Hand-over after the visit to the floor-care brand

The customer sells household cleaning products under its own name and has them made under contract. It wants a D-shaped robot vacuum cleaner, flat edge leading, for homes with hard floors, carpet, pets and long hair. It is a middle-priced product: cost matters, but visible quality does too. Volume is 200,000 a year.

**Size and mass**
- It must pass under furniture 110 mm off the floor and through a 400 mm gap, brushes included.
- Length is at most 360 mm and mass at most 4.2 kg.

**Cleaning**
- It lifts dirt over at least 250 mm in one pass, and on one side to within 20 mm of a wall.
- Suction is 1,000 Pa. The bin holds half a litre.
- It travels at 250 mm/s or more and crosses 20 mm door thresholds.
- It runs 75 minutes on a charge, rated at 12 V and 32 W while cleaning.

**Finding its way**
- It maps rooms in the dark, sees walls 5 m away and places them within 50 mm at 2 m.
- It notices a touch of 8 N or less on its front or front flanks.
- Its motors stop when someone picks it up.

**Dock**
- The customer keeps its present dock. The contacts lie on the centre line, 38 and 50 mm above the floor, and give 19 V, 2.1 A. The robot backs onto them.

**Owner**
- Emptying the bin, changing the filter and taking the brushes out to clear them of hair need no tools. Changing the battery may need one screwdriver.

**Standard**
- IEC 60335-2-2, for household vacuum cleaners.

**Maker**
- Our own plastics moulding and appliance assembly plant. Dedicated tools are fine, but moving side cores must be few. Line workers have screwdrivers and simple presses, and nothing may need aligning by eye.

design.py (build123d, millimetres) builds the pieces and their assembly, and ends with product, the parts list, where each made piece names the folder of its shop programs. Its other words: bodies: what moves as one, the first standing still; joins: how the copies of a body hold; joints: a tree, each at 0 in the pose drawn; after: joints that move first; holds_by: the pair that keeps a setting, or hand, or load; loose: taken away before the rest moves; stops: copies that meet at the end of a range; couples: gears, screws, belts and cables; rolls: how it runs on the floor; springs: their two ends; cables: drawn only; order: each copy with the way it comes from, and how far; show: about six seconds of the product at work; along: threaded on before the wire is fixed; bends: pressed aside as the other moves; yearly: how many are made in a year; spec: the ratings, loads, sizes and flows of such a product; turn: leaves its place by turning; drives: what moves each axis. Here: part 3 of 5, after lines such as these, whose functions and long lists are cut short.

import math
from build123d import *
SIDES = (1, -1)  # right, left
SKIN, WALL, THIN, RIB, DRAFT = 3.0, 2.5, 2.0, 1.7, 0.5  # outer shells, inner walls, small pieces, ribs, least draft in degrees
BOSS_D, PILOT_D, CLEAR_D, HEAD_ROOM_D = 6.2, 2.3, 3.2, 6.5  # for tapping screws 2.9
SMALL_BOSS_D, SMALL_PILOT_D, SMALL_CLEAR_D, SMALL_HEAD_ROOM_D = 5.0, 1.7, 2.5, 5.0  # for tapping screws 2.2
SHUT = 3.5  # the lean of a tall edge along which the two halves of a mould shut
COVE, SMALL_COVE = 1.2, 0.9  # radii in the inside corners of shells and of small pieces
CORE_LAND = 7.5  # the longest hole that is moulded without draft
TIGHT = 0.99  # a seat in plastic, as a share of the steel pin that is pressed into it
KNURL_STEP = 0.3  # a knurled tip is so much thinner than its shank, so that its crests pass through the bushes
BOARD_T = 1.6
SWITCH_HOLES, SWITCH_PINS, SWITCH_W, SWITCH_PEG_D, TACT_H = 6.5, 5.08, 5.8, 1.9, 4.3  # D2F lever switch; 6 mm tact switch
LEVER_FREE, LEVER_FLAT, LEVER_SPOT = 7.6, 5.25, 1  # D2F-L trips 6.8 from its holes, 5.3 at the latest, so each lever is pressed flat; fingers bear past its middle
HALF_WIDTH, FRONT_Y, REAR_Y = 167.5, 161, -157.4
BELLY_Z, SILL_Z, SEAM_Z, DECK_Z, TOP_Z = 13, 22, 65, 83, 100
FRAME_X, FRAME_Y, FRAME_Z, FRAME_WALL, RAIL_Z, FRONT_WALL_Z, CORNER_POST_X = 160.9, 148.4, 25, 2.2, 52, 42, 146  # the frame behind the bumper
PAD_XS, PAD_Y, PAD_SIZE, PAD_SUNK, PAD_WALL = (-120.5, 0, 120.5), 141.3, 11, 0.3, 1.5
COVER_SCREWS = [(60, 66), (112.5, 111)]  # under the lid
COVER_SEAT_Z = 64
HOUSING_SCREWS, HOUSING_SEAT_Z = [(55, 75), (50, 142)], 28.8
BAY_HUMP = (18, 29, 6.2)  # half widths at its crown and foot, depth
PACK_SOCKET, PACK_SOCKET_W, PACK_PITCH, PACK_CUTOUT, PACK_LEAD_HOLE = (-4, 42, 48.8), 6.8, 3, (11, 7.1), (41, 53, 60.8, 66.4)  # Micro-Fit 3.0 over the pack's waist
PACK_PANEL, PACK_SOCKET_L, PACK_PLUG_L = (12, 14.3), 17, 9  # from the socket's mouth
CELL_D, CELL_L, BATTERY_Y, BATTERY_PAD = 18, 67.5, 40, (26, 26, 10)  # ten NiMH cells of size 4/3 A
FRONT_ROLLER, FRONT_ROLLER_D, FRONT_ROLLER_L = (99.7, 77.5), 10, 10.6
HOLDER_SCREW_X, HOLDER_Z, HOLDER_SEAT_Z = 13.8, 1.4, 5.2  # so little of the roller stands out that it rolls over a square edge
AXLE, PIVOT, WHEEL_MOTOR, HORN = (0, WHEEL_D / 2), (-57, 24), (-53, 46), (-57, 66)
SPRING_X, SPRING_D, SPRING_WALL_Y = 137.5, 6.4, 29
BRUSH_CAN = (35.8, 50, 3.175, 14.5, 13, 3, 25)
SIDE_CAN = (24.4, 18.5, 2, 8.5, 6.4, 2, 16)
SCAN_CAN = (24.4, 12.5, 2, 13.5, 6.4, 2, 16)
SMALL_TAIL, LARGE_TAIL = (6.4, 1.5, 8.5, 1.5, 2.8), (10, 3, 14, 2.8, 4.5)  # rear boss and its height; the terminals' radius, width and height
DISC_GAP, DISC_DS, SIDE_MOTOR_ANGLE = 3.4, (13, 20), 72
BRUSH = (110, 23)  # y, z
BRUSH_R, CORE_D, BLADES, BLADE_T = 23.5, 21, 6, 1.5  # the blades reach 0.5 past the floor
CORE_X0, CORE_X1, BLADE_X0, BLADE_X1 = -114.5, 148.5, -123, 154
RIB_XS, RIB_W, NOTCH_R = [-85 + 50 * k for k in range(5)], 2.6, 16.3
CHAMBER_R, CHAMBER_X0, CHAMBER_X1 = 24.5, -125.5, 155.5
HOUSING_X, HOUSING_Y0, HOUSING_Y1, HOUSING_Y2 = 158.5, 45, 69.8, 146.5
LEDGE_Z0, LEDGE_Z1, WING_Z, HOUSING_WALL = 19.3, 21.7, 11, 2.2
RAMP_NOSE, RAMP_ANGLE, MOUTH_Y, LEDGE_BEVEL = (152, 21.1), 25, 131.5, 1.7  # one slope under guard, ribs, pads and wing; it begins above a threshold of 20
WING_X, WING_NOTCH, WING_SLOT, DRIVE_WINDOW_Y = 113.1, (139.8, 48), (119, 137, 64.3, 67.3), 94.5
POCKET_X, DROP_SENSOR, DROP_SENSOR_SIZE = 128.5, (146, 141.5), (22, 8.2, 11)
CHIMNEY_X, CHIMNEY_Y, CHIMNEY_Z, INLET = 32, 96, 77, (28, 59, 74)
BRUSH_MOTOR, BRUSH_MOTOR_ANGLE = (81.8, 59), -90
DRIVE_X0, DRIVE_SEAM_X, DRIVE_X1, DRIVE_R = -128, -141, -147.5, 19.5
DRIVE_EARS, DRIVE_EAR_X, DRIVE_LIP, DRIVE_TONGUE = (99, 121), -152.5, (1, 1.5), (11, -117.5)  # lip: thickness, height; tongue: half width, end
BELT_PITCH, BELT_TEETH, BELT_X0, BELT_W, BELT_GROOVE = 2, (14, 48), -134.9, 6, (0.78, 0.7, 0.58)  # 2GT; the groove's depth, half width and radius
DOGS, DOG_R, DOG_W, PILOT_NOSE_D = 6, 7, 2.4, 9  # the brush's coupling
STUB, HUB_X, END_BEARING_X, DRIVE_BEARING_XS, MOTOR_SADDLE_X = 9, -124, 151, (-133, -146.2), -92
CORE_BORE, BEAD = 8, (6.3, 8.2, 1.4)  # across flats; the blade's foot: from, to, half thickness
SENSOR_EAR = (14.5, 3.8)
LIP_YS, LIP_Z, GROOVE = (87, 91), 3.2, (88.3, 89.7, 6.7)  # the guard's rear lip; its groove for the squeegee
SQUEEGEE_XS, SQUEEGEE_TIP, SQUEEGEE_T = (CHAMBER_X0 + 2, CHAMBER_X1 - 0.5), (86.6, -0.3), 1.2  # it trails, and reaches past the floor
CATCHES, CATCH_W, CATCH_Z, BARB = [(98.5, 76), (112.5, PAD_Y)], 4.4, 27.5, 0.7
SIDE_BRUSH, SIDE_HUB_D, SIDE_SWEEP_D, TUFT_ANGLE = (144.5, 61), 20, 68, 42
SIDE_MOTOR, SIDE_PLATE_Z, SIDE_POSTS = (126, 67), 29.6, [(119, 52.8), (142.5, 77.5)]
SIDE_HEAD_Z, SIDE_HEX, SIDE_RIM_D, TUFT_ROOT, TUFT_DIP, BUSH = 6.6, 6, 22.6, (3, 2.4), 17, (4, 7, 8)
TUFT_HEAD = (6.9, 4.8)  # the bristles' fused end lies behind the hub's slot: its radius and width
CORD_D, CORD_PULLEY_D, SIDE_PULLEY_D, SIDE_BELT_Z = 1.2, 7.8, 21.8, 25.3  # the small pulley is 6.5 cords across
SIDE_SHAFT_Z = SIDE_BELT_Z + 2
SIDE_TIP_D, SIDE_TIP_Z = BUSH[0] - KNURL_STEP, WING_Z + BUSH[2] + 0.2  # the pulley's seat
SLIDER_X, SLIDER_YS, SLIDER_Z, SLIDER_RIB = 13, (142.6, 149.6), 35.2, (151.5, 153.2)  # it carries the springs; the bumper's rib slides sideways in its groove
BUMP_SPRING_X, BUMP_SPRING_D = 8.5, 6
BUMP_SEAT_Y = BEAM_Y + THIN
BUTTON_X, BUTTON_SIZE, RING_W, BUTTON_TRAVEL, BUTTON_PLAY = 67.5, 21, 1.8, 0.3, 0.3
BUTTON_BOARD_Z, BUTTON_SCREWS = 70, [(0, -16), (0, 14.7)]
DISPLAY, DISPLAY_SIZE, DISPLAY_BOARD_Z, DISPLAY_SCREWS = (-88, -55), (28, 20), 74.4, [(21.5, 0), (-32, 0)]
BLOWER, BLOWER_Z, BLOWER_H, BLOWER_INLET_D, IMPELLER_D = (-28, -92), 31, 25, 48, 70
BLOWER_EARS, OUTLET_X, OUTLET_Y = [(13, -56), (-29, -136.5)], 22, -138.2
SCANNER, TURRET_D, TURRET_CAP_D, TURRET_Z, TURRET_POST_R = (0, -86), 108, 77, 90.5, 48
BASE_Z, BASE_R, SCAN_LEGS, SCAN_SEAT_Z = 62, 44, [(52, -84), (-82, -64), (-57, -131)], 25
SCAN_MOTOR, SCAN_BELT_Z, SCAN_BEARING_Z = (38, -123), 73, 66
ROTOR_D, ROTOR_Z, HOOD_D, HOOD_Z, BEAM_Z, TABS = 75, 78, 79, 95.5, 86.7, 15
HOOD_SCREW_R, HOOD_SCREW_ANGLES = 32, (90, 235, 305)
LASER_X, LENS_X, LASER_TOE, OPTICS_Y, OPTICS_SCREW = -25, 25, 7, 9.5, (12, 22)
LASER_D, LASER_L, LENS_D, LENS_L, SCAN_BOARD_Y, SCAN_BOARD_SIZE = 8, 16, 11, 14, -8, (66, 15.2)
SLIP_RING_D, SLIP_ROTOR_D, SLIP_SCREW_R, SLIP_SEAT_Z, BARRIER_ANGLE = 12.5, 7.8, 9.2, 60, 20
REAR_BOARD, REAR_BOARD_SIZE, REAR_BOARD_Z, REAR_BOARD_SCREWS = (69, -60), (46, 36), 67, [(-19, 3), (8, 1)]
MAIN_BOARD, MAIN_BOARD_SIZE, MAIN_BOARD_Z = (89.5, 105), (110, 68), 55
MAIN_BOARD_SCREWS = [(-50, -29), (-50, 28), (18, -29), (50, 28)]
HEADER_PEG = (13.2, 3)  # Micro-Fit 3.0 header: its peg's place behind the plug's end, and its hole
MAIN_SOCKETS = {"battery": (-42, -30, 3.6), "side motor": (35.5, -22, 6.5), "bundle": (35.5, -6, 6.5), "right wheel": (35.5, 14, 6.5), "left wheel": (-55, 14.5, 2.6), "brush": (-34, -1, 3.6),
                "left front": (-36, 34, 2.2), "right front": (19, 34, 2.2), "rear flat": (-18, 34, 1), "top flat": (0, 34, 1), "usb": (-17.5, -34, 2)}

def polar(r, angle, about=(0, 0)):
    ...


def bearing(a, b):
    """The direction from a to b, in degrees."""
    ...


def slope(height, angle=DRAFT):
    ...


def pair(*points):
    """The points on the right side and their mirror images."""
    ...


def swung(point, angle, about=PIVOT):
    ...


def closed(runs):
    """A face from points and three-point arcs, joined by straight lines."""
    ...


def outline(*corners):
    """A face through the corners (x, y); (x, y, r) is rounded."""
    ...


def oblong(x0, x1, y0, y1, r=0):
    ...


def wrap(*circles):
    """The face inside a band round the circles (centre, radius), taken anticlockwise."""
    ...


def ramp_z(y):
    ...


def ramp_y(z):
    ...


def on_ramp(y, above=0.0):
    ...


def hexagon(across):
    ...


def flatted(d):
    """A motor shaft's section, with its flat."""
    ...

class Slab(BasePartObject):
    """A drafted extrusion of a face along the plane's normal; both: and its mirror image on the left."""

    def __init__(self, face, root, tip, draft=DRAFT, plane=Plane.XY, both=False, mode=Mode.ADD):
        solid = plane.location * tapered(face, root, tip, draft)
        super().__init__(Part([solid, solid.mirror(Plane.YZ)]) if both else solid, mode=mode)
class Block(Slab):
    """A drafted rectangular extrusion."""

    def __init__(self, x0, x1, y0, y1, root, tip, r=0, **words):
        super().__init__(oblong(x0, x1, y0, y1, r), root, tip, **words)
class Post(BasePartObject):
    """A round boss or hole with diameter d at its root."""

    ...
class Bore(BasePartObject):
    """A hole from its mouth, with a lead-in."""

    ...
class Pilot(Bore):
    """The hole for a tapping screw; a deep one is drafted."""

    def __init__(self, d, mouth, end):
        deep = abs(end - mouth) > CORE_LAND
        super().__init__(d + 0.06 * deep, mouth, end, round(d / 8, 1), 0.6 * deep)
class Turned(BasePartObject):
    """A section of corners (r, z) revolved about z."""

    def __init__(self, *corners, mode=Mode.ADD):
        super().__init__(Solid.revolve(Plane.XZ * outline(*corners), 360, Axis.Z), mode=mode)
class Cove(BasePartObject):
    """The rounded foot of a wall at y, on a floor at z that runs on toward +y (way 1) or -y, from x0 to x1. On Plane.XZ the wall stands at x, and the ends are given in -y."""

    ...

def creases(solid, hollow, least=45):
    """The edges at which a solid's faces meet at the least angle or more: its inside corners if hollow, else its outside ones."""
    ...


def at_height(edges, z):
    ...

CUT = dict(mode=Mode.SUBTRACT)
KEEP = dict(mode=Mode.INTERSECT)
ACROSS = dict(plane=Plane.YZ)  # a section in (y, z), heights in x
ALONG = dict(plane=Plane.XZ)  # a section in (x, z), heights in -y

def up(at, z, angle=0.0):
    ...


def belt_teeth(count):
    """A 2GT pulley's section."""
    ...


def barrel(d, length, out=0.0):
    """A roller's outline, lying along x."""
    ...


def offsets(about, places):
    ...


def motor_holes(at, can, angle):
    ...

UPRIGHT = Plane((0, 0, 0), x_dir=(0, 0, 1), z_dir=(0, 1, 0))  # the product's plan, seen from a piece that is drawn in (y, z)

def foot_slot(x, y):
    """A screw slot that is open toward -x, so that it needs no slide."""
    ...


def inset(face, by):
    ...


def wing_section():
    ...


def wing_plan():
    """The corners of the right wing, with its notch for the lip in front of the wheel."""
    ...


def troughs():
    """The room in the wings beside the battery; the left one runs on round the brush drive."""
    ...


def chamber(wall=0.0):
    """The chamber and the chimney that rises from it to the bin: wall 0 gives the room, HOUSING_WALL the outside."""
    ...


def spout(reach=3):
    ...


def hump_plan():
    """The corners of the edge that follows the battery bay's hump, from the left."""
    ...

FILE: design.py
def main_board_screws():
    return offsets(MAIN_BOARD, MAIN_BOARD_SCREWS)


def sensor_screws():
    return pair((DROP_SENSOR[0] - SENSOR_EAR[0], DROP_SENSOR[1]))


def catch_places():
    """The guard's catches, each with its barb toward its own +x."""
    return [up(at, 0, 180 * (at[0] < 0)) for at in pair(*CATCHES)]


def make_brush_housing():
    x, (y, z), roof, crown = HOUSING_X, BRUSH, CHAMBER_R + HOUSING_WALL, BAY_HUMP[0]
    with BuildPart() as housing:
        wing = [*wing_plan(), (x, HOUSING_Y2)]
        Slab(outline(*[(-u, *rest) for u, *rest in wing[::-1]], *hump_plan(), *wing), LEDGE_Z1, 0)
        Slab(wing_section(), -170, 170, draft=0, **ACROSS, **KEEP)
        Slab(outline((1 - WING_X, 40), (WING_X - 1, 40), (WING_X - 1, HOUSING_Y1), (170, HOUSING_Y1), (170, 160), (-170, 160), (-170, MOUTH_Y - 0.3), (CHAMBER_X0 - 0.2, MOUTH_Y - 0.3),
                     (CHAMBER_X0 - 0.2, HOUSING_Y1), (1 - WING_X, HOUSING_Y1)), LEDGE_Z0, -1, draft=-DRAFT, **CUT)
        add(chamber(HOUSING_WALL))
        fillet([e for e in creases(housing.part, True) if e.center().Z > LEDGE_Z1 + 1], COVE)
        # Coves at the chamber's foot stop short of the drop sensors and the drives
        Cove(y + roof, LEDGE_Z1, 1, CHAMBER_X0 + 0.5, -CHAMBER_X0 - 0.5)
        Cove(HOUSING_Y1, LEDGE_Z1, -1, 1 - crown, crown - 1)
        for x0, x1 in ((CHAMBER_X0 + 0.5, 0.5 - CHIMNEY_X), (CHIMNEY_X - 0.5, CHAMBER_X1)):
            Cove(y - roof, LEDGE_Z1, -1, x0, x1)
        for places, root, top in ((main_board_screws(), LEDGE_Z1, MAIN_BOARD_Z), (pair(COVER_SCREWS[1]), z + 20, COVER_SEAT_Z), (pair(*HOUSING_SCREWS), LEDGE_Z1, FRAME_Z)):
            with Locations(*places):
                Post(BOSS_D, root, top)
        with Locations((MOTOR_SADDLE_X, 0)):
            Block(-1.1, 1.1, y - roof + 0.3, y - 6, LEDGE_Z1, BRUSH_MOTOR[1] - 4)
        with Locations((0, *BRUSH_MOTOR)):
            Post(BRUSH_CAN[0] + 0.05, MOTOR_SADDLE_X - 3, MOTOR_SADDLE_X + 3, draft=0, **ACROSS, **CUT)
        for room in (*troughs().solids(), chamber(), spout()):
            add(room, **CUT)

        # Left end: window and bosses for the drive, and a slot through which its hub comes down; right end: slot for the end cap
        Block(DRIVE_X1 - 0.3, DRIVE_X0 + 0.3, DRIVE_WINDOW_Y, y + DRIVE_R + 0.6, LEDGE_Z1, 0, **CUT)
        with Locations((0, *BRUSH)):
            Post(2 * DRIVE_R + 0.6, DRIVE_X1 - 0.1, DRIVE_X0 + 0.1, draft=0, **ACROSS, **CUT)
            Post(CORE_D + 1.2, DRIVE_X0, CHAMBER_X0 + 0.5, draft=0, **ACROSS, **CUT)
        half = DRIVE_TONGUE[0] + 0.25 + slope(roof + 1, SHUT)
        Block(DRIVE_X0 - 1, DRIVE_TONGUE[1] + 0.5, y - half, y + half, z + roof + 1, LEDGE_Z0 - 1, draft=(DRAFT, DRAFT, SHUT, SHUT), **CUT)
        Block(CHAMBER_X1 - 1, x + 1, y - STUB / 2 - 0.2, y + STUB / 2 + 0.2, LEDGE_Z0 - 1, z + STUB / 2 + 0.05, **CUT)
        with Locations(*[(DRIVE_EAR_X, ear) for ear in DRIVE_EARS]):
            Pilot(PILOT_D, LEDGE_Z1, 10)

        # Right wing: bush boss and posts of the side brush's drive
        with Locations(SIDE_BRUSH):
            Post(11, WING_Z + 1, WING_Z + BUSH[2])
            Bore(BUSH[1] * TIGHT, WING_Z, WING_Z + BUSH[2], 0.3)
        Block(WING_X + 1, SIDE_POSTS[0][0] + 1.7, WING_NOTCH[1] + 1, SIDE_POSTS[0][1] + 1.2, WING_Z + 1, LEDGE_Z1)
        for at, root in zip(SIDE_POSTS, (WING_Z + 1, LEDGE_Z1)):
            with Locations(at):
                Post(SMALL_BOSS_D, root, SIDE_PLATE_Z)
                Pilot(SMALL_PILOT_D, SIDE_PLATE_Z, root + 1)
        Block(*WING_SLOT, WING_Z - 1, WING_Z + 3, draft=0, both=True, **CUT)

        # Ledge: a bevel over the guard's ramp, and holes for the chassis' pads, the drop sensors and the guard's catches
        Slab(outline(on_ramp(PAD_Y, LEDGE_BEVEL), on_ramp(FRONT_Y, LEDGE_BEVEL), (FRONT_Y, 0)), -170, 170, draft=0, **ACROSS, **CUT)
        with Locations(*[(pad, PAD_Y) for pad in PAD_XS]):
            Block(-6, 6, -5.9, 9, z + roof, LEDGE_Z0 - 1, **CUT)
        with Locations(*pair(DROP_SENSOR)):
            Block(-9.7, 9.7, -3.2, 3.2, LEDGE_Z0 - 1, LEDGE_Z1 + 1, draft=0, **CUT)
        with Locations(*sensor_screws()):
            Post(SMALL_BOSS_D, LEDGE_Z1, LEDGE_Z1 + SENSOR_EAR[1])
            Pilot(SMALL_PILOT_D, LEDGE_Z1 + SENSOR_EAR[1], LEDGE_Z0)
        with Locations(*catch_places()):
            Block(-2.6, 0.1, -CATCH_W / 2 - 0.3, CATCH_W / 2 + 0.3, LEDGE_Z0 - 1, CATCH_Z + 4, draft=0, **CUT)
            Block(0.1, 2.1, -CATCH_W / 2, CATCH_W / 2, LEDGE_Z1, CATCH_Z)
        for places, top, end in ((main_board_screws()[::2], MAIN_BOARD_Z, LEDGE_Z1 + 7), (main_board_screws()[1::2], MAIN_BOARD_Z, z + 15), (pair(COVER_SCREWS[1]), COVER_SEAT_Z, z + roof), (pair(*HOUSING_SCREWS), FRAME_Z, LEDGE_Z0)):
            with Locations(*places):
                Pilot(PILOT_D, top, end)
    return housing.part


def guard_section():
    """The ramp ends in a nose that stands in front of the housing's bevelled ledge."""
    lip = [(LIP_YS[0] - 0.2, GROOVE[2] + 0.5), (LIP_YS[0], LIP_Z), (LIP_YS[1], LIP_Z)]
    nose = [RAMP_NOSE, (RAMP_NOSE[0] - 0.2, LEDGE_Z1), (HOUSING_Y2 + 0.4, LEDGE_Z1), on_ramp(HOUSING_Y2 + 0.3, LEDGE_BEVEL - 0.1), (ramp_y(LEDGE_Z0 - LEDGE_BEVEL + 0.1), LEDGE_Z0)]
    return outline((55, BELLY_Z), (74.5, BELLY_Z, 6), (83.5, 11.4, 7), *lip, (*on_ramp(BRUSH[0] + 2.5), 14), *nose, (55, LEDGE_Z0))


def sensor_funnel(wall=0.0):
    """The pocket under the right drop sensor, from its mouth in the ramp."""
    (x, y), x0, x1, y0, y1 = DROP_SENSOR, POCKET_X + 1 - wall, HOUSING_X - 2 + wall / 2, MOUTH_Y + 1.7 - wall, HOUSING_Y2 - 0.5
    mouth = [(u, *on_ramp(v, 0.5 if wall else -0.3)) for u, v in ((x0, y0), (x1, y0), (x1, y1), (x0, y1))]
    top = [(x + u * (9.7 + wall), y + v * (3.2 + wall), LEDGE_Z0 + (0 if wall else 0.05)) for u, v in ((-1, -1), (1, -1), (1, 1), (-1, 1))]
    return Solid.make_loft([Wire.make_polygon(mouth), Wire.make_polygon(top)], ruled=True)


def holder_screws():
    return pair(*[(FRONT_ROLLER[0] + s * HOLDER_SCREW_X, FRONT_ROLLER[1]) for s in SIDES])


def make_brush_guard():
    x, left, y, front, mouth = HOUSING_X, CHAMBER_X0 + 0.3, BRUSH[0], MOUTH_Y, LIP_YS[1]
    plan = outline((left, HOUSING_Y1 + 0.2), *[(u, v + 0.2, r) for u, v, r in hump_plan()], (x, HOUSING_Y1 + 0.2), (x, FRONT_Y), (-x, FRONT_Y), (-x, front), (left, front))
    room = outline((50, BELLY_Z + THIN), (75, BELLY_Z + THIN, 8), (84.6, 13.1, 9), (GROOVE[1] + 0.2, GROOVE[2] + 1.6), (mouth, GROOVE[2]), (y, GROOVE[2]), on_ramp(front, 2.2), on_ramp(HOUSING_Y2, 2.2), (50, LEDGE_Z1))
    with BuildPart() as guard:
        Slab(plan, LEDGE_Z1, 0)
        Slab(guard_section(), -170, 170, draft=0, **ACROSS, **KEEP)
        with BuildPart(mode=Mode.PRIVATE) as hollow:
            Slab(inset(plan, 1.9), LEDGE_Z0, 0)
            Slab(room, -170, 170, draft=0, **ACROSS, **KEEP)
        add(hollow.part, **CUT)
        # The mouth; its front wall carries the chamber on down
        wall_y = y + CHAMBER_R + 1.5
        Slab(outline(on_ramp(front, 0.5), on_ramp(wall_y, 0.5), (wall_y - 0.1, LEDGE_Z0), (front, LEDGE_Z0)), left - 1, CHAMBER_X1 + 2, draft=0, **ACROSS)
        opening = outline((mouth, 0), (front - 0.1, 0), on_ramp(front + 0.05, 0.7), (y + CHAMBER_R - 1.2, 15.5), (y + CHAMBER_R, LEDGE_Z1),
                      (mouth - 0.1 - slope(LEDGE_Z1 - GROOVE[2] - 1, SHUT), LEDGE_Z1), (mouth - 0.1, GROOVE[2] + 1))
        with BuildPart(mode=Mode.PRIVATE) as passage:
            Slab(opening, left - 1, x, draft=0, **ACROSS)
            Block(left - 2, CHAMBER_X1 + 1.4, HOUSING_Y1, FRONT_Y, LEDGE_Z1, 0, draft=0.6, **KEEP)
        add(passage.part, **CUT)
        add([funnel := sensor_funnel(1.5), funnel.mirror(Plane.YZ)])
        add([funnel := sensor_funnel(), funnel.mirror(Plane.YZ)], **CUT)
        # The ribs carry the ramp on to the floor
        rib = outline((mouth - 0.5, LIP_Z), (mouth + 0.5, LIP_Z), (*on_ramp(y), 30), on_ramp(front + 2.2), on_ramp(front + 2.2, 2.8), (*on_ramp(y - 0.4, 2.8), 27), (mouth - 0.5, LIP_Z + 2.6))
        with BuildPart(mode=Mode.PRIVATE) as runner:
            Slab(rib, -RIB_W, RIB_W, draft=0, **ACROSS)
            Block(-RIB_W / 2, RIB_W / 2, HOUSING_Y1, FRONT_Y, 0, LEDGE_Z0, **KEEP)
        with Locations(*[(at, 0) for at in RIB_XS]):
            add(runner.part)
        with Locations(*[(pad, PAD_Y) for pad in PAD_XS]):
            Block(-6.1, 6.1, -6.1, 6.1, 0, LEDGE_Z1 + 1, draft=0.6, **CUT)
        Block(CHAMBER_X1, x + 1, y - STUB / 2 - 0.2, y + STUB / 2 + 0.2, LEDGE_Z0 + 1, BRUSH[1] - STUB / 2 - 0.05, draft=0, **CUT)
        Block(left + 1.2, CHAMBER_X1, *GROOVE[:2], LIP_Z, GROOVE[2], **CUT)

        # Bosses for the roller holders, and legs that bear on their pins
        with Locations(*holder_screws()):
            Post(SMALL_BOSS_D, BELLY_Z + 0.4, HOLDER_SEAT_Z + 1.8)
            Post(SMALL_BOSS_D, BELLY_Z + 0.4, LEDGE_Z0 - 2)
            Pilot(SMALL_PILOT_D, HOLDER_SEAT_Z + 1.8, LEDGE_Z0 - 3.3)
        with Locations(*pair(FRONT_ROLLER)):
            Block(6.2, 8, -0.9, 0.9, BELLY_Z + 0.4, FRONT_ROLLER_D / 2 + 1, both=True)

        # Four tapered snap arms, 10 and 13 long, strained 1.2 % at most; their 50 degree faces let go at a firm pull. Their windows lie under the holders and beside the pads
        barb = [(-0.05, CATCH_Z - 0.2), (0.1 + BARB, CATCH_Z + 0.75), (0.1 + BARB, CATCH_Z + 1), (-0.2, CATCH_Z + 3), (-1.05, CATCH_Z + 3)]
        for place, floor in zip(catch_places(), [BELLY_Z + THIN] * 2 + [ramp_z(PAD_Y) + 2.2] * 2):
            with BuildPart(mode=Mode.PRIVATE) as arm:
                Slab(outline((-2.2, floor - 1.1), (-0.2, floor - 1.1), *barb, (-1.45, floor + 1, 1.5), (-2.2, floor)), -CATCH_W, CATCH_W, draft=0, **ALONG)
                Block(-3, 3, -CATCH_W / 2, CATCH_W / 2, floor - 1.2, CATCH_Z + 4, draft=SHUT, **KEEP)
            with Locations(place):
                add(arm.part)
                Block(-0.2, 2.1, -CATCH_W / 2 - 0.3, CATCH_W / 2 + 0.3, 5, LEDGE_Z0, draft=0, **CUT)
    return guard.part


def make_roller_holder():
    y = FRONT_ROLLER[1]
    floor_z, level = FRONT_ROLLER_D / 2 - 1, lambda z, x, y0, y1, r: Pos(0, 0, z) * oblong(-x, x, y + y0, y + y1, r).outer_wire()
    with BuildPart() as holder:
        add(Solid.make_loft([level(HOLDER_Z, 18.3, -6.6, 7.6, 4), level(BELLY_Z + 1, 22.3, -7.4, 7.9, 4.5)], ruled=True))
        add(Solid.make_loft([level(floor_z, 17.2, -5.6, 5.6, 2.6), level(BELLY_Z + 2, 21, -6.2, 6.5, 3)], ruled=True), **CUT)
        Slab(guard_section(), -30, 30, draft=0, **ACROSS, **CUT)
        Slab(outline((y + 3, HOLDER_Z), (y + 10, HOLDER_Z), (y + 10, HOLDER_Z + slope(7, RAMP_ANGLE))), -30, 30, draft=0, **ACROSS, **CUT)
        with Locations((0, y)):
            Block(FRONT_ROLLER_L / 2 + 0.6, 11.5, -2.6, 2.6, floor_z, floor_z + 2.9, draft=0, both=True)
            with Locations(*pair((HOLDER_SCREW_X, 0))):
                Post(7.6, floor_z, HOLDER_SEAT_Z + 1.8)
                Post(SMALL_HEAD_ROOM_D, HOLDER_Z - 1, HOLDER_SEAT_Z, **CUT)
                Bore(SMALL_CLEAR_D, HOLDER_Z, BELLY_Z)
            Slab(barrel(FRONT_ROLLER_D, FRONT_ROLLER_L, 0.4), HOLDER_Z - 1, floor_z + 0.01, draft=0, **CUT)
            Block(-8.15, 8.15, -1.05, 1.05, floor_z + 4, floor_z, draft=0, **CUT)
            Block(-6.8, 6.8, -0.8, 0.8, HOLDER_Z - 1, floor_z + 0.01, draft=0, **CUT)
    return holder.part


def squeegee_corners():
    """Its tongue is glued in the guard's groove, and its shoulder bears on the lip."""
    y0, y1, z, (tip_y, tip_z) = GROOVE[0] + 0.05, GROOVE[1] - 0.05, GROOVE[2] - 0.2, SQUEEGEE_TIP
    return [(y0, LIP_Z), (tip_y - 0.3, tip_z + SQUEEGEE_T), (tip_y + 0.3, tip_z), (LIP_YS[1] - 0.6, LIP_Z - 0.6), (LIP_YS[1] - 0.55, LIP_Z), (y1, LIP_Z), (y1 - 0.05, z), (y0 + 0.05, z)]


def make_squeegee():
    with BuildPart() as strip:
        Slab(outline(*squeegee_corners()), *SQUEEGEE_XS, draft=0, **ACROSS)
    return strip.part


# ---------------------------------------------------------------- main brush and its drive: drawn along z, with the product's x as height

def core_section():
    """An extruded bar with a T-slot for each blade, a groove between them and a hexagon bore."""
    r, runs = CORE_D / 2, []
    neck = BLADE_T / 2 + 0.05
    for k in range(BLADES):
        at = 360 * k / BLADES
        turn = lambda u, v: swung((u, v), at, (0, 0))
        slot = [(BEAD[1] + 0.05, neck), (BEAD[1] + 0.05, BEAD[2] + 0.05), (BEAD[0] - 0.05, BEAD[2] + 0.05)]
        edge = math.degrees(math.asin(neck / r))
        runs += [[turn(u, -v)] for u, v in slot] + [[turn(u, v)] for u, v in slot[::-1]]
        runs += [[polar(r, at + a) for a in (edge, 14, 25)], [polar(r - 1.2, at + 30)], [polar(r, at + 60 - a) for a in (25, 14, edge)]]
    return closed(runs) - hexagon(CORE_BORE)


def make_brush_core():
    with BuildPart() as core:
        with BuildSketch(Plane.XY.offset(CORE_X0)):
            add(core_section())
        extrude(amount=CORE_X1 - CORE_X0)
    return core.part


def make_blade():
    """Drawn flat: x along the brush, y outward."""
    root = CORE_D / 2 + 0.6
    with BuildPart() as blade:
        with BuildSketch():
            add(outline((CORE_X0, BEAD[0]), (CORE_X1, BEAD[0]), (CORE_X1, root), (BLADE_X1 + 0.5, BRUSH_R, 1), (BLADE_X0 - 1, BRUSH_R, 1), (CORE_X0, root)))
            with Locations(*[(x, BRUSH_R) for x in RIB_XS]):
                RectangleRounded(RIB_W + 3, 2 * (BRUSH_R - NOTCH_R), 2, **CUT)
        extrude(amount=BLADE_T / 2, both=True)
        Block(CORE_X0, CORE_X1, *BEAD[:2], -BEAD[2], BEAD[2], draft=0)
    return blade.part


def make_drive_end():
    """Its bore centres on the hub's nose over a short land, so that the brush can be swung in."""
    x0 = HUB_X + 0.3
    with BuildPart() as end:
        Post(CORE_D - 3, x0 + 1.5, x0, draft=0)
        Post(CORE_D, x0 + 1.5, CORE_X0)
        with PolarLocations(0, BLADES, 30):
            Block(8.7, CORE_D, -2, 2, CORE_X0, x0 + 5, **CUT)
        Slab(hexagon(CORE_BORE - 0.06), CORE_X0, CORE_X0 + 12)
        Turned((0, x0), (PILOT_NOSE_D / 2 + 0.8, x0), (PILOT_NOSE_D / 2 + 0.08, x0 + 2.4), (PILOT_NOSE_D / 2 + 0.08, x0 + 6.5), (0, x0 + 6.5), **CUT)
        with PolarLocations(0, DOGS):
            Block(3, DOG_R + 0.5, -DOG_W / 2 - 0.3, DOG_W / 2 + 0.3, x0, x0 + 6.5, **CUT)
        Post(4.6, x0 + 6.5, CORE_X0 + 10, **CUT)
    return end.part


def make_idler_end():
    with BuildPart() as end:
        Post(CORE_D - 1, CORE_X1, CORE_X1 + 1.8, draft=0)
        Post(4.3, CORE_X1 + 1.8, END_BEARING_X, draft=0)
        Slab(hexagon(CORE_BORE - 0.06), CORE_X1, CORE_X1 - 12)
        Bore(3.08, END_BEARING_X, END_BEARING_X - 7, 0.15)
        Post(4.2, CORE_X1 - 12, END_BEARING_X - 8.5, draft=1, **CUT)
    return end.part


def make_end_cap():
    with BuildPart() as cap:
        Post(15, CHAMBER_X1 - 0.2, END_BEARING_X - 0.2)
        Block(-STUB / 2, STUB / 2, -STUB / 2, STUB / 2, CHAMBER_X1 - 0.2, HOUSING_X - 0.3, r=1, draft=0)
        Bore(7 - 0.04, END_BEARING_X - 0.2, END_BEARING_X + 3, 0.3)
        Bore(5.2, END_BEARING_X, END_BEARING_X + 4)
    return cap.part


BELT_LINE = bearing(BRUSH_MOTOR, BRUSH)
DRIVE_SCREWS = [polar(14.2, BELT_LINE + 180, BRUSH_MOTOR), *(polar(14.6, BELT_LINE + 90 * s, polar(21, BELT_LINE, BRUSH_MOTOR)) for s in SIDES)]


def drive_plan(wall=0.0):
    return wrap((BRUSH, DRIVE_R - wall), (BRUSH_MOTOR, BRUSH_CAN[0] / 2 - wall))


def make_drive_case():
    """A lip locates the cover and its bearing; a tapered tongue shuts the slot in the brush chamber."""
    floor_x, (lip, lip_h), (half, end), (y, z) = DRIVE_X0 - 2.2, DRIVE_LIP, DRIVE_TONGUE, BRUSH
    with BuildPart() as case:
        Slab(drive_plan(), DRIVE_SEAM_X, DRIVE_X0, draft=1)
        with BuildPart(mode=Mode.PRIVATE) as tongue:
            Slab(outline(*[(y + s * (half + slope(h, SHUT)), z + h) for s, h in ((-1, 5), (1, 5), (1, 40), (-1, 40))]), DRIVE_SEAM_X, end)
            with Locations(BRUSH):
                Post(2 * (CHAMBER_R + HOUSING_WALL) + 0.4, DRIVE_SEAM_X, end, **KEEP)
                Post(2 * CHAMBER_R + 0.2, end, CHAMBER_X0, **CUT)
                Bore(CORE_D + 1.6, end, DRIVE_X0)
        add(tongue.part)
        with BuildPart(mode=Mode.PRIVATE) as pocket:
            Block(y + THIN - half, y + half - THIN, z, z + 40, DRIVE_SEAM_X, DRIVE_X0)
            with Locations(BRUSH):
                Post(2 * CHAMBER_R + 0.6, DRIVE_SEAM_X, DRIVE_X0, **KEEP)
            Slab(drive_plan(), DRIVE_SEAM_X, DRIVE_X0, draft=-DRAFT, **CUT)
        add(pocket.part, **CUT)
        Slab(drive_plan(THIN - lip), DRIVE_SEAM_X, DRIVE_SEAM_X - lip_h, draft=0)
        with BuildPart(mode=Mode.PRIVATE) as room:
            Slab(drive_plan(THIN - slope(lip_h, 1)), DRIVE_SEAM_X - lip_h, floor_x, draft=1)
            fillet(at_height(room.edges(), floor_x), SMALL_COVE)
            with Locations(*motor_holes(BRUSH_MOTOR, BRUSH_CAN, BRUSH_MOTOR_ANGLE)):
                Post(6, floor_x, floor_x - 2, draft=-DRAFT)  # the motor screws' heads lie flat
        add(room.part, **CUT)
        with Locations(*DRIVE_SCREWS):
            Post(5.6, floor_x, DRIVE_SEAM_X)
            Pilot(SMALL_PILOT_D, DRIVE_SEAM_X, floor_x)
        with Locations(BRUSH):
            Post(13, floor_x, DRIVE_BEARING_XS[0])
            Bore(9 - 0.04, DRIVE_BEARING_XS[0], DRIVE_BEARING_XS[0] + 4, 0.3)
        for places, d in (([BRUSH], 7), ([BRUSH_MOTOR], BRUSH_CAN[4] + 0.1), (motor_holes(BRUSH_MOTOR, BRUSH_CAN, BRUSH_MOTOR_ANGLE), CLEAR_D)):
            with Locations(*places):
                Bore(d, DRIVE_X0, floor_x - 1)
    return case.part


def make_drive_cover():
    roof_x, seat_x = DRIVE_X1 + THIN, DRIVE_BEARING_XS[1] + 4
    with BuildPart() as cover:
        Slab(drive_plan(), DRIVE_SEAM_X, DRIVE_X1)
        Slab(drive_plan(THIN), DRIVE_SEAM_X, roof_x, **CUT)
        with Locations(*DRIVE_SCREWS):
            Post(5.6, roof_x, DRIVE_SEAM_X)
            Bore(SMALL_CLEAR_D, DRIVE_SEAM_X, DRIVE_X1)
        Slab(drive_plan(THIN - DRIVE_LIP[0] - 0.03) - drive_plan(THIN + 0.1), DRIVE_SEAM_X, DRIVE_SEAM_X - DRIVE_LIP[1] - 0.2, draft=0, **CUT)
        with Locations(BRUSH):
            Post(13, roof_x, seat_x)
            Bore(9 - 0.04, seat_x, DRIVE_BEARING_XS[1], 0.3)
            Bore(7, seat_x, DRIVE_BEARING_XS[1] - 0.3)
        # Two slotted feet
        for y in DRIVE_EARS:
            Block(y - 4.5, y + 4.5, LEDGE_Z1 - 0.04, LEDGE_Z1 + WALL + 0.04, DRIVE_X1, DRIVE_EAR_X - 4)
            Slab(foot_slot(DRIVE_EAR_X, y), LEDGE_Z1 - 1, LEDGE_Z1 + 4, draft=0, plane=UPRIGHT, **CUT)
    return cover.part


def make_motor_belt_pulley():
    x0, x1 = BELT_X0 + 0.5, BELT_X0 - BELT_W - 0.5
    with BuildPart() as pulley:
        Slab(belt_teeth(BELT_TEETH[0]), x0, x1, draft=0)
        Post(11.5, x1, x1 - 1, draft=0)
        Slab(flatted(BRUSH_CAN[2] - 0.04), x0, x1 - 1, draft=0, **CUT)
    return pulley.part


def make_brush_belt_pulley():
    x0, x1 = BELT_X0 + 0.5, BELT_X0 - BELT_W - 0.5
    with BuildPart() as pulley:
        Slab(belt_teeth(BELT_TEETH[1]), x0, x1, draft=0)
        Post(32.5, x0, x0 + 1, draft=0)
        Turned((4.6, x1 - 1), (4.8, x0 - 1.2, SMALL_COVE), (12.2, x0 - 1.2, SMALL_COVE), (12.4, x1 - 1), **CUT)
        Post(5.6, x1, DRIVE_BEARING_XS[1] + 4, draft=0)
        Post(5.6, x0, DRIVE_BEARING_XS[0], draft=0)
        Slab(flatted(4 * TIGHT), DRIVE_BEARING_XS[0], DRIVE_X1, draft=0, **CUT)
        Bore(4.05, DRIVE_BEARING_XS[0], DRIVE_BEARING_XS[0] - 0.8, 0.3)
    return pulley.part


def make_brush_hub():
    """Six dogs drive the brush with their flat sides; the nose between them centres it."""
    seat_x, r = DRIVE_BEARING_XS[0] + 4, PILOT_NOSE_D / 2
    with BuildPart() as hub:
        Post(CORE_D, DRIVE_X0 + 0.8, HUB_X - 1)
        Post(5.6, DRIVE_X0 + 0.8, seat_x, draft=0)
        Turned((0, HUB_X - 1), (r, HUB_X - 1), (r, HUB_X + 4), (r - 0.8, HUB_X + 6.2), (0, HUB_X + 6.2))
        with PolarLocations(0, DOGS):
            Block(3, DOG_R, -DOG_W / 2, DOG_W / 2, HUB_X - 1, HUB_X + 4.8)
            Block(3, DOG_R - 0.1, 0.1 - DOG_W / 2, DOG_W / 2 - 0.1, HUB_X + 4.8, HUB_X + 6, draft=30)
        Slab(flatted(4 * TIGHT), seat_x, HUB_X + 7, draft=0, **CUT)
        Bore(4.05, seat_x, seat_x + 0.8, 0.3)
        Post(4.3, HUB_X + 7, seat_x + CORE_LAND, draft=1, **CUT)
    return hub.part


# ---------------------------------------------------------------- side brush

def cord_pulley(d, bore, hub=0.0):
    """A pulley for round cord, with the groove's middle at z = 0; d is the groove's root."""
    r, rim, lip = d / 2, d / 2 + CORD_D, CORD_D / 2 + 0.3
    with BuildPart() as pulley:
        with BuildSketch(Plane.XZ):
            add(closed([[(0, -lip - 1)], [(rim, -lip - 1)], [(rim, -lip)], [(r + CORD_D / 2, -CORD_D / 2 - 0.05), (r, 0), (r + CORD_D / 2, CORD_D / 2 + 0.05)], [(rim, lip)], [(rim, lip + 1)], [(0, lip + 1)]]))
        revolve(axis=Axis.Z)
        if hub:
            Post(8, -lip - 1, -lip - 1 - hub, draft=0)
            Turned((4, lip + 2), (4.1, -0.4), (r - 1.6, -0.4), (r - 1.5, lip + 2), **CUT)
        Slab(bore, -10, 10, draft=0, **CUT)
    return pulley.part


def make_cord_pulley():
    return cord_pulley(CORD_PULLEY_D, flatted(SIDE_CAN[2] - 0.04))


def make_side_pulley():
    return cord_pulley(SIDE_PULLEY_D, Face(Wire.make_circle(SIDE_TIP_D * TIGHT / 2)), hub=SIDE_BELT_Z - CORD_D / 2 - 1.5 - WING_Z - BUSH[2])


def make_side_bracket():
    """It leaves the top of the brush's shaft free, so that the belt slips on and off."""
    with BuildPart() as bracket:
        for post in SIDE_POSTS:
            Slab(wrap((post, 3.6), (SIDE_MOTOR, 12.4)), SIDE_PLATE_Z, SIDE_PLATE_Z + THIN, draft=0)
        for places, d in (([SIDE_MOTOR], SIDE_CAN[4] + 0.1), (motor_holes(SIDE_MOTOR, SIDE_CAN, SIDE_MOTOR_ANGLE), 2.2), (SIDE_POSTS, SMALL_CLEAR_D)):
            with Locations(*places):
                Bore(d, SIDE_PLATE_Z, SIDE_PLATE_Z + THIN, 0.3 * (d > 4))
    return bracket.part


def side_shank():
    """The side brush shaft's corners (r, z) from its head to its end."""
    r, tip = BUSH[0] / 2, SIDE_TIP_D / 2
    return [(r, WING_Z - 0.2), (r, SIDE_TIP_Z - KNURL_STEP), (tip, SIDE_TIP_Z), (tip, SIDE_SHAFT_Z - 0.4), (tip - 0.3, SIDE_SHAFT_Z), (0, SIDE_SHAFT_Z)]


def make_side_shaft():
    """Its hexagon head drives the brush; the pulley's seat is stepped down and knurled."""
    with BuildPart() as shaft:
        with BuildSketch(Plane.XY.offset(SIDE_HEAD_Z)):
            add(hexagon(SIDE_HEX))
        extrude(amount=WING_Z - 0.2 - SIDE_HEAD_Z)
        Turned((0, WING_Z - 0.2), *side_shank())
    return shaft.part

def make_side_hub():
    z0, z1, r = SIDE_HEAD_Z - 4.6, WING_Z - 0.8, SIDE_HUB_D / 2
    with BuildPart() as hub:
        Turned((0, z0), (r - 0.2, z0, 1.2), (r, z1 - 1.2), (SIDE_RIM_D / 2, z1 - 1.2), (SIDE_RIM_D / 2, z1), (r - 1.5, z1), (r - 1.7, z0 + 1.5), (5.3, z0 + 1.5), (5.2, z1), (0, z1))
        with PolarLocations(0, 4):
            Block(TUFT_HEAD[0] + 0.05, r - 1, -2.9, 2.9, z0 + 1.5, z1 - 2)
            Block(5.4, r + 3, -TUFT_ROOT[0] / 2 - 0.1, TUFT_ROOT[0] / 2 + 0.1, z1 + 1, z0 + 1.5, **CUT)
        Slab(hexagon(SIDE_HEX + 0.3), z1, SIDE_HEAD_Z, **CUT)
        Bore(6.05, SIDE_HEAD_Z, SIDE_HEAD_Z - 3)
    return hub.part


def make_tuft():
    """A fan of nylon bristles, set downward so that the floor bends its tips up by 3.5."""
    z, r0, r1, (w, h), (neck, head) = SIDE_HEAD_Z - 3.1, SIDE_HUB_D / 2 + 0.3, SIDE_SWEEP_D / 2, TUFT_ROOT, TUFT_HEAD
    with BuildPart() as tuft:
        with BuildSketch(Plane.XY.offset(-1)):
            tips = [p for k in range(5) for p in (polar(r1, (k - 2) * 4.4 - 1.9), polar(r1, (k - 2) * 4.4 + 1.9), polar(r0 + 7, (k - 1.5) * 3.4))][:-1]
            root = [(r0, w / 2), (neck, w / 2), (neck, head / 2), (5.5, head / 2)]
            Polygon(*[(x, -y) for x, y in root[::-1]], *tips, *root, align=None)
        extrude(amount=z + h + 1)
        knee = r0 + z / slope(1, TUFT_DIP)
        Slab(outline((5, z), (r0, z), (knee, -0.2, 30), (r1 + 0.5, -0.2), (r1 + 0.5, 0.9), (knee + 2, 1.2, 30), (r0, z + h), (5, z + h)), -10, 10, draft=0, **ALONG, **KEEP)
    return tuft.part


# ---------------------------------------------------------------- scanner: rotor pieces about their own axis, looking along +y

def rear_board_screws():
    return offsets(REAR_BOARD, REAR_BOARD_SCREWS)


SCAN_MOTOR_ANGLE = bearing(SCANNER, SCAN_MOTOR) + 90


def make_scanner_base():
    top, (x, y) = BASE_Z + THIN, REAR_BOARD
    with BuildPart() as base:
        with BuildSketch(Plane.XY.offset(BASE_Z)):
            add([wrap((SCANNER, BASE_R), (SCAN_MOTOR, 13)), *(wrap((SCANNER, 20), (leg, 7)) for leg in SCAN_LEGS), oblong(SCANNER[0] + 20, x + 14, y - 12, y + 8, 4)])
        extrude(amount=THIN)
        with Locations(SCANNER):
            Turned((BASE_R - 2.9, top), (BASE_R - 1, top), (BASE_R - 1.1, top + 6), (BASE_R - 2.8, top + 6))
            Post(41.4, top, SCAN_BEARING_Z + 7)
        fillet(at_height(creases(base.part, True), top), SMALL_COVE)
        with Locations(SCANNER):
            Bore(37.15, SCAN_BEARING_Z + 7, SCAN_BEARING_Z, 0.4)
            Bore(34, SCAN_BEARING_Z, top)
            with PolarLocations(SLIP_SCREW_R, 3, 90):
                Post(4.4, top, SCAN_BEARING_Z - 0.4, draft=0)
                Post(4.8, BASE_Z, SLIP_SEAT_Z, draft=0)
                Pilot(SMALL_PILOT_D, SLIP_SEAT_Z, SCAN_BEARING_Z)
            Bore(SLIP_RING_D + 0.2, BASE_Z, top, 0.3)
        with Locations(*SCAN_LEGS):
            Post(11, BASE_Z, SCAN_SEAT_Z)
            fillet(at_height(base.edges(Select.LAST), BASE_Z), SMALL_COVE)
            Post(HEAD_ROOM_D + 0.8, top + 1, SCAN_SEAT_Z + 2.3, **CUT)
            Bore(CLEAR_D, SCAN_SEAT_Z, top)
        with Locations(*rear_board_screws()):
            Post(SMALL_BOSS_D, top, REAR_BOARD_Z)
            Pilot(SMALL_PILOT_D, REAR_BOARD_Z, BASE_Z)
        for places, d in (([SCAN_MOTOR], SCAN_CAN[4] + 0.1), (motor_holes(SCAN_MOTOR, SCAN_CAN, SCAN_MOTOR_ANGLE), 2.2), ([polar(27, BARRIER_ANGLE, SCANNER)], 5)):
            with Locations(*places):
                Bore(d, BASE_Z, top)
    return base.part


def hood_screws():
    return [polar(HOOD_SCREW_R, a) for a in HOOD_SCREW_ANGLES]


def make_scanner_rotor():
    """Its drum is the belt's pulley; tabs below it pass the light barrier, and the narrow one is the index."""
    r, under, flange, hub_z = ROTOR_D / 2, ROTOR_Z - THIN, SCAN_BELT_Z - 1.4, SCAN_BEARING_Z + 7
    with BuildPart() as rotor:
        Turned((SLIP_ROTOR_D / 2 + 0.06, ROTOR_Z), (r - 0.06, ROTOR_Z), (r, flange, 0.6), (r + 2, flange), (r + 2, flange - 1.2), (r - 0.2, flange - 1.2), (r - 0.3, SCAN_BEARING_Z + 0.5), (r - 1.7, SCAN_BEARING_Z + 0.5),
               (r - 1.9, under, SMALL_COVE), (14.2, under, SMALL_COVE), (14.2, hub_z), (12.43, hub_z), (12.43, SCAN_BEARING_Z + 0.5), (12.1, SCAN_BEARING_Z), (10.7, SCAN_BEARING_Z), (10.5, under, SMALL_COVE), (SLIP_ROTOR_D / 2 + 0.06, under))
        with PolarLocations(0, TABS):
            Block(r - 3, r + 1, -4, 4, SCAN_BEARING_Z, flange - 1.2, **CUT)
        Block(r - 4, r + 1, 0, 7.5, SCAN_BEARING_Z, flange - 1.2, **CUT)
        with Locations(*hood_screws()):
            Post(SMALL_BOSS_D, ROTOR_Z, ROTOR_Z + 6)
            Pilot(SMALL_PILOT_D, ROTOR_Z + 6, ROTOR_Z)
        with Locations(*pair(OPTICS_SCREW)):
            Post(SMALL_BOSS_D, under, under - 3.5)
            Pilot(SMALL_PILOT_D, ROTOR_Z, under - 4)
    return rotor.part


def make_scanner_hood():
    r, rim = HOOD_D / 2, SCAN_BELT_Z + 1.6
    with BuildPart() as hood:
        Turned((r, rim), (r - 0.3, HOOD_Z, 2), (0, HOOD_Z), (0, HOOD_Z - 1.8), (r - 2, HOOD_Z - 1.8, 0.5), (r - 1.7, rim))
        with Locations(*hood_screws()):
            Post(8, HOOD_Z - 1, ROTOR_Z + 6)
            Post(SMALL_HEAD_ROOM_D + 0.2, HOOD_Z + 1, ROTOR_Z + 7.8, **CUT)
            Bore(SMALL_CLEAR_D, ROTOR_Z, HOOD_Z)
        for x, d in ((LASER_X + 3, LASER_D), (LENS_X, LENS_D)):
            Block(x - d / 2 - 1.3, x + d / 2 + 1.3, 18, r + 2, rim - 1, BEAM_Z + 5.5, draft=(SHUT, SHUT, DRAFT, DRAFT), **CUT)
    return hood.part


def optic_place(x, toe=0):
    """Where the laser or the lens lies, with its z along the beam."""
    return Pos(x, OPTICS_Y, BEAM_Z) * Rot(0, 0, -toe) * Rot(-90, 0, 0)


def make_optical_frame():
    """The imager's window is 10 degrees high, so the spot always falls on it; its rows are picked when the scanner is calibrated."""
    top, half, y0 = ROTOR_Z + THIN, SCAN_BOARD_SIZE[0] / 2, SCAN_BOARD_Y + 3.5
    with BuildPart() as frame:
        with BuildSketch(Plane.XY.offset(ROTOR_Z)):
            add([oblong(-half, half, y0, OPTICS_Y + 6, 1.5), oblong(-OPTICS_SCREW[0] - 4, OPTICS_SCREW[0] + 4, OPTICS_Y, OPTICS_SCREW[1] + 4, 3)])
            with Locations((0, -4)):
                RectangleRounded(SLIP_ROTOR_D + 1, SLIP_ROTOR_D + 9, 4, **CUT)
            with Locations(*pair(OPTICS_SCREW)):
                Circle(SMALL_CLEAR_D / 2, **CUT)
        extrude(amount=THIN)
        # Two walls with cradles lock laser and lens to one another; a third is their shoulder
        with Locations((0, OPTICS_Y - 2.5), (0, OPTICS_Y + 4)):
            Block(1 - half, half - 1, -1.2, 1.2, top, BEAM_Z)
        Block(LENS_X - 7.5, half - 0.5, OPTICS_Y - 10, OPTICS_Y - 6, top, BEAM_Z, both=True)
        for place, d, length in ((optic_place(LASER_X, LASER_TOE), LASER_D, LASER_L), (optic_place(LENS_X), LENS_D, LENS_L)):
            with Locations(place):
                Bore(d + 0.1, -length / 2, length / 2)
                Bore(d - 3, -length / 2 - 4, 0)
        # Two side walls shade the imager, and hold the board in their slots
        Block(half - 1.2, half + 1.6, SCAN_BOARD_Y - BOARD_T - 1.7, OPTICS_Y - 1.5, ROTOR_Z, BEAM_Z + 2, both=True)
        Block(-half - 0.2, half + 0.2, SCAN_BOARD_Y - BOARD_T - 0.15, SCAN_BOARD_Y + 0.15, BEAM_Z + 3, ROTOR_Z - 1, **CUT)
    return frame.part


# ---------------------------------------------------------------- boards, bare

def board(x0, x1, y0, y1, r, holes=()):
    with BuildPart() as laminate:
        with BuildSketch():
            add(oblong(x0, x1, y0, y1, r))
            for x, y, d in holes:
                with Locations((x, y)):
                    Circle(d / 2, **CUT)
        extrude(amount=BOARD_T)
    return laminate.part


# Outline (x0, x1, y0, y1, corner radius) and holes (x, y, d) of each board
BOARDS = {
    "main": (*(s * size / 2 for size in MAIN_BOARD_SIZE for s in (-1, 1)), 2, [*((*at, CLEAR_D) for at in MAIN_BOARD_SCREWS), (*(u - v for u, v in zip(COVER_SCREWS[1], MAIN_BOARD)), BOSS_D + 0.8),
             *((*polar(HEADER_PEG[0], angle, MAIN_SOCKETS[name]), HEADER_PEG[1]) for name, angle in (("battery", 90), ("brush", 0)))]),
    "rear": (*(s * size / 2 for size in REAR_BOARD_SIZE for s in (-1, 1)), 1, [(*at, 2.7) for at in REAR_BOARD_SCREWS]),
    "display": (-36, 25.5, -15, 15, 2, [(*at, 2.7) for at in DISPLAY_SCREWS]),
    "button": (-10.2, 10.2, -25.5, 18.2, 1.5, [(*at, 2.7) for at in BUTTON_SCREWS]),
    "encoder": (-11, 11, -9, 17, 4, [(0, 0, SMALL_TAIL[0] + 0.2), *pair((SMALL_TAIL[2], 0, SMALL_TAIL[3] + 0.1))]),
    "brush encoder": (-17.5, 28, -8.5, 9, 3, [(0, 0, LARGE_TAIL[0] + 0.4), *pair((LARGE_TAIL[2], 0, LARGE_TAIL[3] + 0.2))]),
    "scanner": (*(s * size / 2 for size in SCAN_BOARD_SIZE for s in (-1, 1)), 1, []),
}


def make_main_board():
    return board(*BOARDS["main"])


def make_rear_board():
    return board(*BOARDS["rear"])


def make_display_board():
    return board(*BOARDS["display"])


def make_button_board():
    return board(*BOARDS["button"])


def make_encoder_board():
    return board(*BOARDS["encoder"])


def make_brush_encoder_board():
    return board(*BOARDS["brush encoder"])


def make_scanner_board():
    return board(*BOARDS["scanner"])


# ---------------------------------------------------------------- springs and pads

def coil(outer, wire, length):
    with BuildPart() as spring:
        Post(outer, 0, length, draft=0)
        Bore(outer - 2 * wire, 0, length)
    return spring.part


WHEEL_SPRING_YS = (HORN[0] - 2, SPRING_WALL_Y + 2.7)  # its hooks bear behind the peg and in front of the wall
WHEEL_SPRING = dict(wire=0.8, outer=SPRING_D, active_coils=52, free_length=59, fitted_length=WHEEL_SPRING_YS[1] - WHEEL_SPRING_YS[0], ends="hooks")  # wound open; lengths inside the hooks
BUMPER_SPRING = dict(wire=0.45, outer=BUMP_SPRING_D, active_coils=8, free_length=16.5, fitted_length=SLIDER_YS[1] - BUMP_SEAT_Y, ends="closed")


def make_wheel_spring():
    return coil(SPRING_D, WHEEL_SPRING["wire"], WHEEL_SPRING["fitted_length"])


def make_bumper_spring():
    return coil(BUMP_SPRING_D, BUMPER_SPRING["wire"], BUMPER_SPRING["fitted_length"])


def make_battery_pad():
    with BuildPart() as pad:
        with BuildSketch():
            RectangleRounded(*BATTERY_PAD[:2], 2)
        extrude(amount=BATTERY_PAD[2])
    return pad.part


# ---------------------------------------------------------------- bought parts

def pan_screw(d, length, head, height, pointed):
    tip = [(0.1 * d, -length), (d / 2, 0.8 * d - length)] if pointed else [(0.38 * d, -length), (d / 2, 0.12 * d - length)]
    with BuildPart() as screw:
        Turned((0, -length), *tip, (d / 2, 0), (head / 2, 0), (head / 2, 0.5 * height), (0.32 * head, height), (0, height))
        with PolarLocations(0, 2, angular_range=180):
            Block(-0.27 * head, 0.27 * head, -0.06 * head, 0.06 * head, height, 0.35 * height, draft=(30, 30, 0, 0), **CUT)
    return screw.part


def make_tapping_screw(d, length):
    return pan_screw(d, length, 1.9 * d, 0.83 * d, True)


def make_motor_screw(d, length):
    return pan_screw(d, length, {2: 4, 3: 5.6}[d], 0.8 * d, False)


def make_dowel(d, length):
    with BuildPart() as dowel:
        Post(d, 0, length, draft=0)
        chamfer(dowel.edges().filter_by(GeomType.CIRCLE), d / 10)
    return dowel.part


def make_d_shaft(d, length):
    with BuildPart() as shaft:
        Slab(flatted(d), 0, length, draft=0)
        Turned((0, 0), (d / 2 - 0.3, 0), (d / 2 + 0.3, 0.6), (d / 2 + 0.3, length - 0.6), (d / 2 - 0.3, length), (0, length), **KEEP)
    return shaft.part


def make_ring(bore, outside, width):
    with BuildPart() as ring:
        Post(outside, 0, width, draft=0)
        Bore(bore, 0, width)
    return ring.part


def bearing_rings(bore, outside, width):
    race = bore + 0.32 * (outside - bore)
    return make_ring(bore, race, width), make_ring(race + 0.1, outside, width)


def make_motor_can(can, tail=SMALL_TAIL):
    """The small motors end in round pins, in line with their screws; the large one in flat tabs, across them."""
    (d, length, shaft, _, collar, screw, spacing), (boss, boss_h, r, width, height) = can, tail
    with BuildPart() as motor:
        Turned((0, 1.2), (collar / 2, 1.2), (collar / 2, 0), (d / 2, 0, 0.8), (d / 2, -length, 0.4), (boss / 2, -length), (boss / 2, -length - boss_h), (0, -length - boss_h))
        if tail == SMALL_TAIL:
            with Locations(*pair((r, 0))):
                Post(width, -length, -length - height, draft=0)
        else:
            with Locations((0, r), (0, -r)):
                Block(-width / 2, width / 2, -0.25, 0.25, -length, -length - height, draft=0)
        with Locations(*pair((spacing / 2, 0))):
            Bore(screw, 0, -1.5 * screw)
        Bore(shaft + 0.06, 2, -length - boss_h - 1)
    return motor.part


def make_motor_shaft(can, tail):
    _, length, d, reach = can[:4]
    with BuildPart() as shaft:
        Post(d, -length - tail, 2, draft=0)
        Slab(flatted(d), 2, reach, draft=0)
    return shaft.part


def make_magnet_disc(bore, d):
    return make_ring(bore + 0.04, d, 2.5)


def make_switch():
    with BuildPart() as body:
        Block(-6.4, 6.4, -1.5, 5, 0, SWITCH_W, r=0.4, draft=0)
        Block(-5.8, -5.55, 2, 6, 0.9, 4.9, draft=0, **CUT)
        with GridLocations(SWITCH_PINS, 1, 3, 1):
            Block(-0.4, 0.4, -4.5, -1.5, 2.6, 3.2, draft=0)
        with Locations(*pair((SWITCH_HOLES / 2, 0))):
            Bore(2.05, 0, SWITCH_W)
    return body.part


def make_switch_lever(tip):
    with BuildPart() as lever:
        Slab(outline((-5.8, 2), (-5.55, 2), (-5.55, 5), (-5.2, 5), (7, tip - 0.25), (7, tip), (-5.8, LEVER_FLAT)), 0.9, 4.9, draft=0)
    return lever.part


def make_tact_switch():
    with BuildPart() as body:
        Block(-3, 3, -3, 3, 0, 3.5, draft=0)
        Bore(3.6, 3.5, TACT_H - 1.5 - BUTTON_TRAVEL)
    return body.part


def make_tact_plunger():
    with BuildPart() as plunger:
        Post(3.5, TACT_H - 1.5, TACT_H, draft=0)
    return plunger.part


def make_range_sensor():
    """It looks down from z = 0."""
    (length, width, height), (ear, ear_z) = DROP_SENSOR_SIZE, SENSOR_EAR
    with BuildPart() as sensor:
        Block(-length / 2, length / 2, -width / 2, width / 2, 0, height, r=0.5, draft=0)
        Slab(wrap(((-ear, 0), 2.8), ((-8, 0), 3.2)), ear_z, ear_z + 1.5, draft=0)
        with Locations((-ear, 0)):
            Bore(SMALL_CLEAR_D, 0, height)
        with Locations((-6, 0), (0, 0), (6.5, 0)):
            Bore(4.4, 0, 0.8)
    return sensor.part


def make_box_unit(length, width, height):
    with BuildPart() as unit:
        Block(-length / 2, length / 2, -width / 2, width / 2, 0, height, r=0.5, draft=0)
    return unit.part


def make_round_unit(d, length, eye):
    """Laser, lens or speaker: a can with a recess in its face, about its middle."""
    with BuildPart() as unit:
        Post(d, -length / 2, length / 2, draft=0)
        Bore(eye, length / 2, length / 2 - 1)
    return unit.part


def make_light_barrier():
    with BuildPart() as fork:
        Block(-3.5, 3.5, -2.2, 2.2, 0, 5.6, draft=0)
        Block(-1.5, 1.5, -3, 3, 2, 6, draft=0, **CUT)
    return fork.part


def make_slip_ring():
    with BuildPart() as case:
        Post(SLIP_RING_D, SLIP_SEAT_Z - 3, ROTOR_Z - 4, draft=0)
        Post(24, SLIP_SEAT_Z - 1.2, SLIP_SEAT_Z, draft=0)
        with PolarLocations(SLIP_SCREW_R, 3, 90):
            Bore(SMALL_CLEAR_D, SLIP_SEAT_Z - 2, SLIP_SEAT_Z)
        Bore(SLIP_ROTOR_D + 0.15, ROTOR_Z - 4, BASE_Z + 2)
    return case.part


def make_slip_rotor():
    with BuildPart() as rotor:
        Post(SLIP_ROTOR_D, BASE_Z + 2.1, ROTOR_Z + 0.5, draft=0)
    return rotor.part


def make_battery():
    """Four cells at each end and two in the waist, in a sleeve; the leads leave by a boot over the waist."""
    with BuildPart() as pack:
        Block(-CELL_D, CELL_D, 0, 2 * CELL_D, CELL_L / 2, 1.5 * CELL_L, r=CELL_D / 2, draft=0, both=True, **ACROSS)
        Block(-CELL_D, CELL_D, 0, CELL_D, -CELL_L / 2, CELL_L / 2, r=CELL_D / 2 - 0.1, draft=0, **ACROSS)
        Block(CELL_L / 2 - 5, CELL_L / 2 + 1, -15, -6, CELL_D, CELL_D + 7, draft=0)
    return pack.part


def make_pack_socket():
    """Two sprung ears grip the stirrup; the plug's latch hooks over the nib."""
    (z0, z1), half, x = PACK_PANEL, PACK_SOCKET_W / 2, PACK_CUTOUT[0] / 2 - 0.1
    ear = [(half - 1, 3), (x, 3), (x, z0 - 1.2), (x + 1, z0 - 1.2), (x + 1, z0), (x, z0), (x, z1 + 0.05), (x + 0.7, z1 + 0.05), (x - 0.2, PACK_SOCKET_L), (x - 0.8, PACK_SOCKET_L), (x - 0.8, 4.5), (half - 1, 4.5)]
    with BuildPart() as housing:
        Block(-half, half, -half, half, 0, PACK_SOCKET_L, r=0.4, draft=0)
        Slab(outline(*ear), -2, 2, draft=0, both=True, **ALONG)
        Slab(outline((-half, 1), (-half, 3.5), (-half - 1.4, 3.5)), -0.8, 0.8, draft=0, **ACROSS)
    return housing.part


def make_pack_plug():
    half = PACK_SOCKET_W / 2
    latch = [(half, -3), (half + 1.6, -3), (half + 2.6, -PACK_PLUG_L), (half + 4, -PACK_PLUG_L), (half + 2.8, 5.5), (half + 0.2, 5.5), (half + 0.2, 3.6), (half + 1.6, 3.6), (half + 1.6, -1.5), (half, -1.5)]
    with BuildPart() as housing:
        Block(-half, half, -half, half, -PACK_PLUG_L, 0, r=0.4, draft=0)
        Slab(outline(*[(-y, z) for y, z in latch]), -1.8, 1.8, draft=0, **ACROSS)
    return housing.part


def scroll(wall=0.0):
    x0, x1, y = -OUTLET_X - BLOWER[0] + wall, OUTLET_X - BLOWER[0] - wall, OUTLET_Y - BLOWER[1] - bool(wall)
    r = lambda angle: x1 - 11 * angle / 280
    return closed([[(x1, y)], *[[polar(r(a), a) for a in (start, start + 45, start + 90)] for start in (0, 90)], [polar(r(180), 180), polar(r(230), 230), (x0, -math.sqrt(r(280) ** 2 - x0 ** 2))], [(x0, y)]])


def make_blower():
    with BuildPart() as case:
        Slab(scroll(), 0, BLOWER_H, draft=0)
        for x, y in BLOWER_EARS:
            ear = (x - BLOWER[0], y - BLOWER[1])
            Slab(wrap((ear, 4), (polar(36, bearing((0, 0), ear)), 4)), 0, 3, draft=0)
            with Locations(ear):
                Bore(CLEAR_D + 0.2, 0, 3)
        Slab(scroll(1.6), 1.6, BLOWER_H - 1.6, draft=0, **CUT)
        Bore(BLOWER_INLET_D, 0, 2)
        Post(22, BLOWER_H - 1.6, BLOWER_H - 13, draft=0)
    return case.part
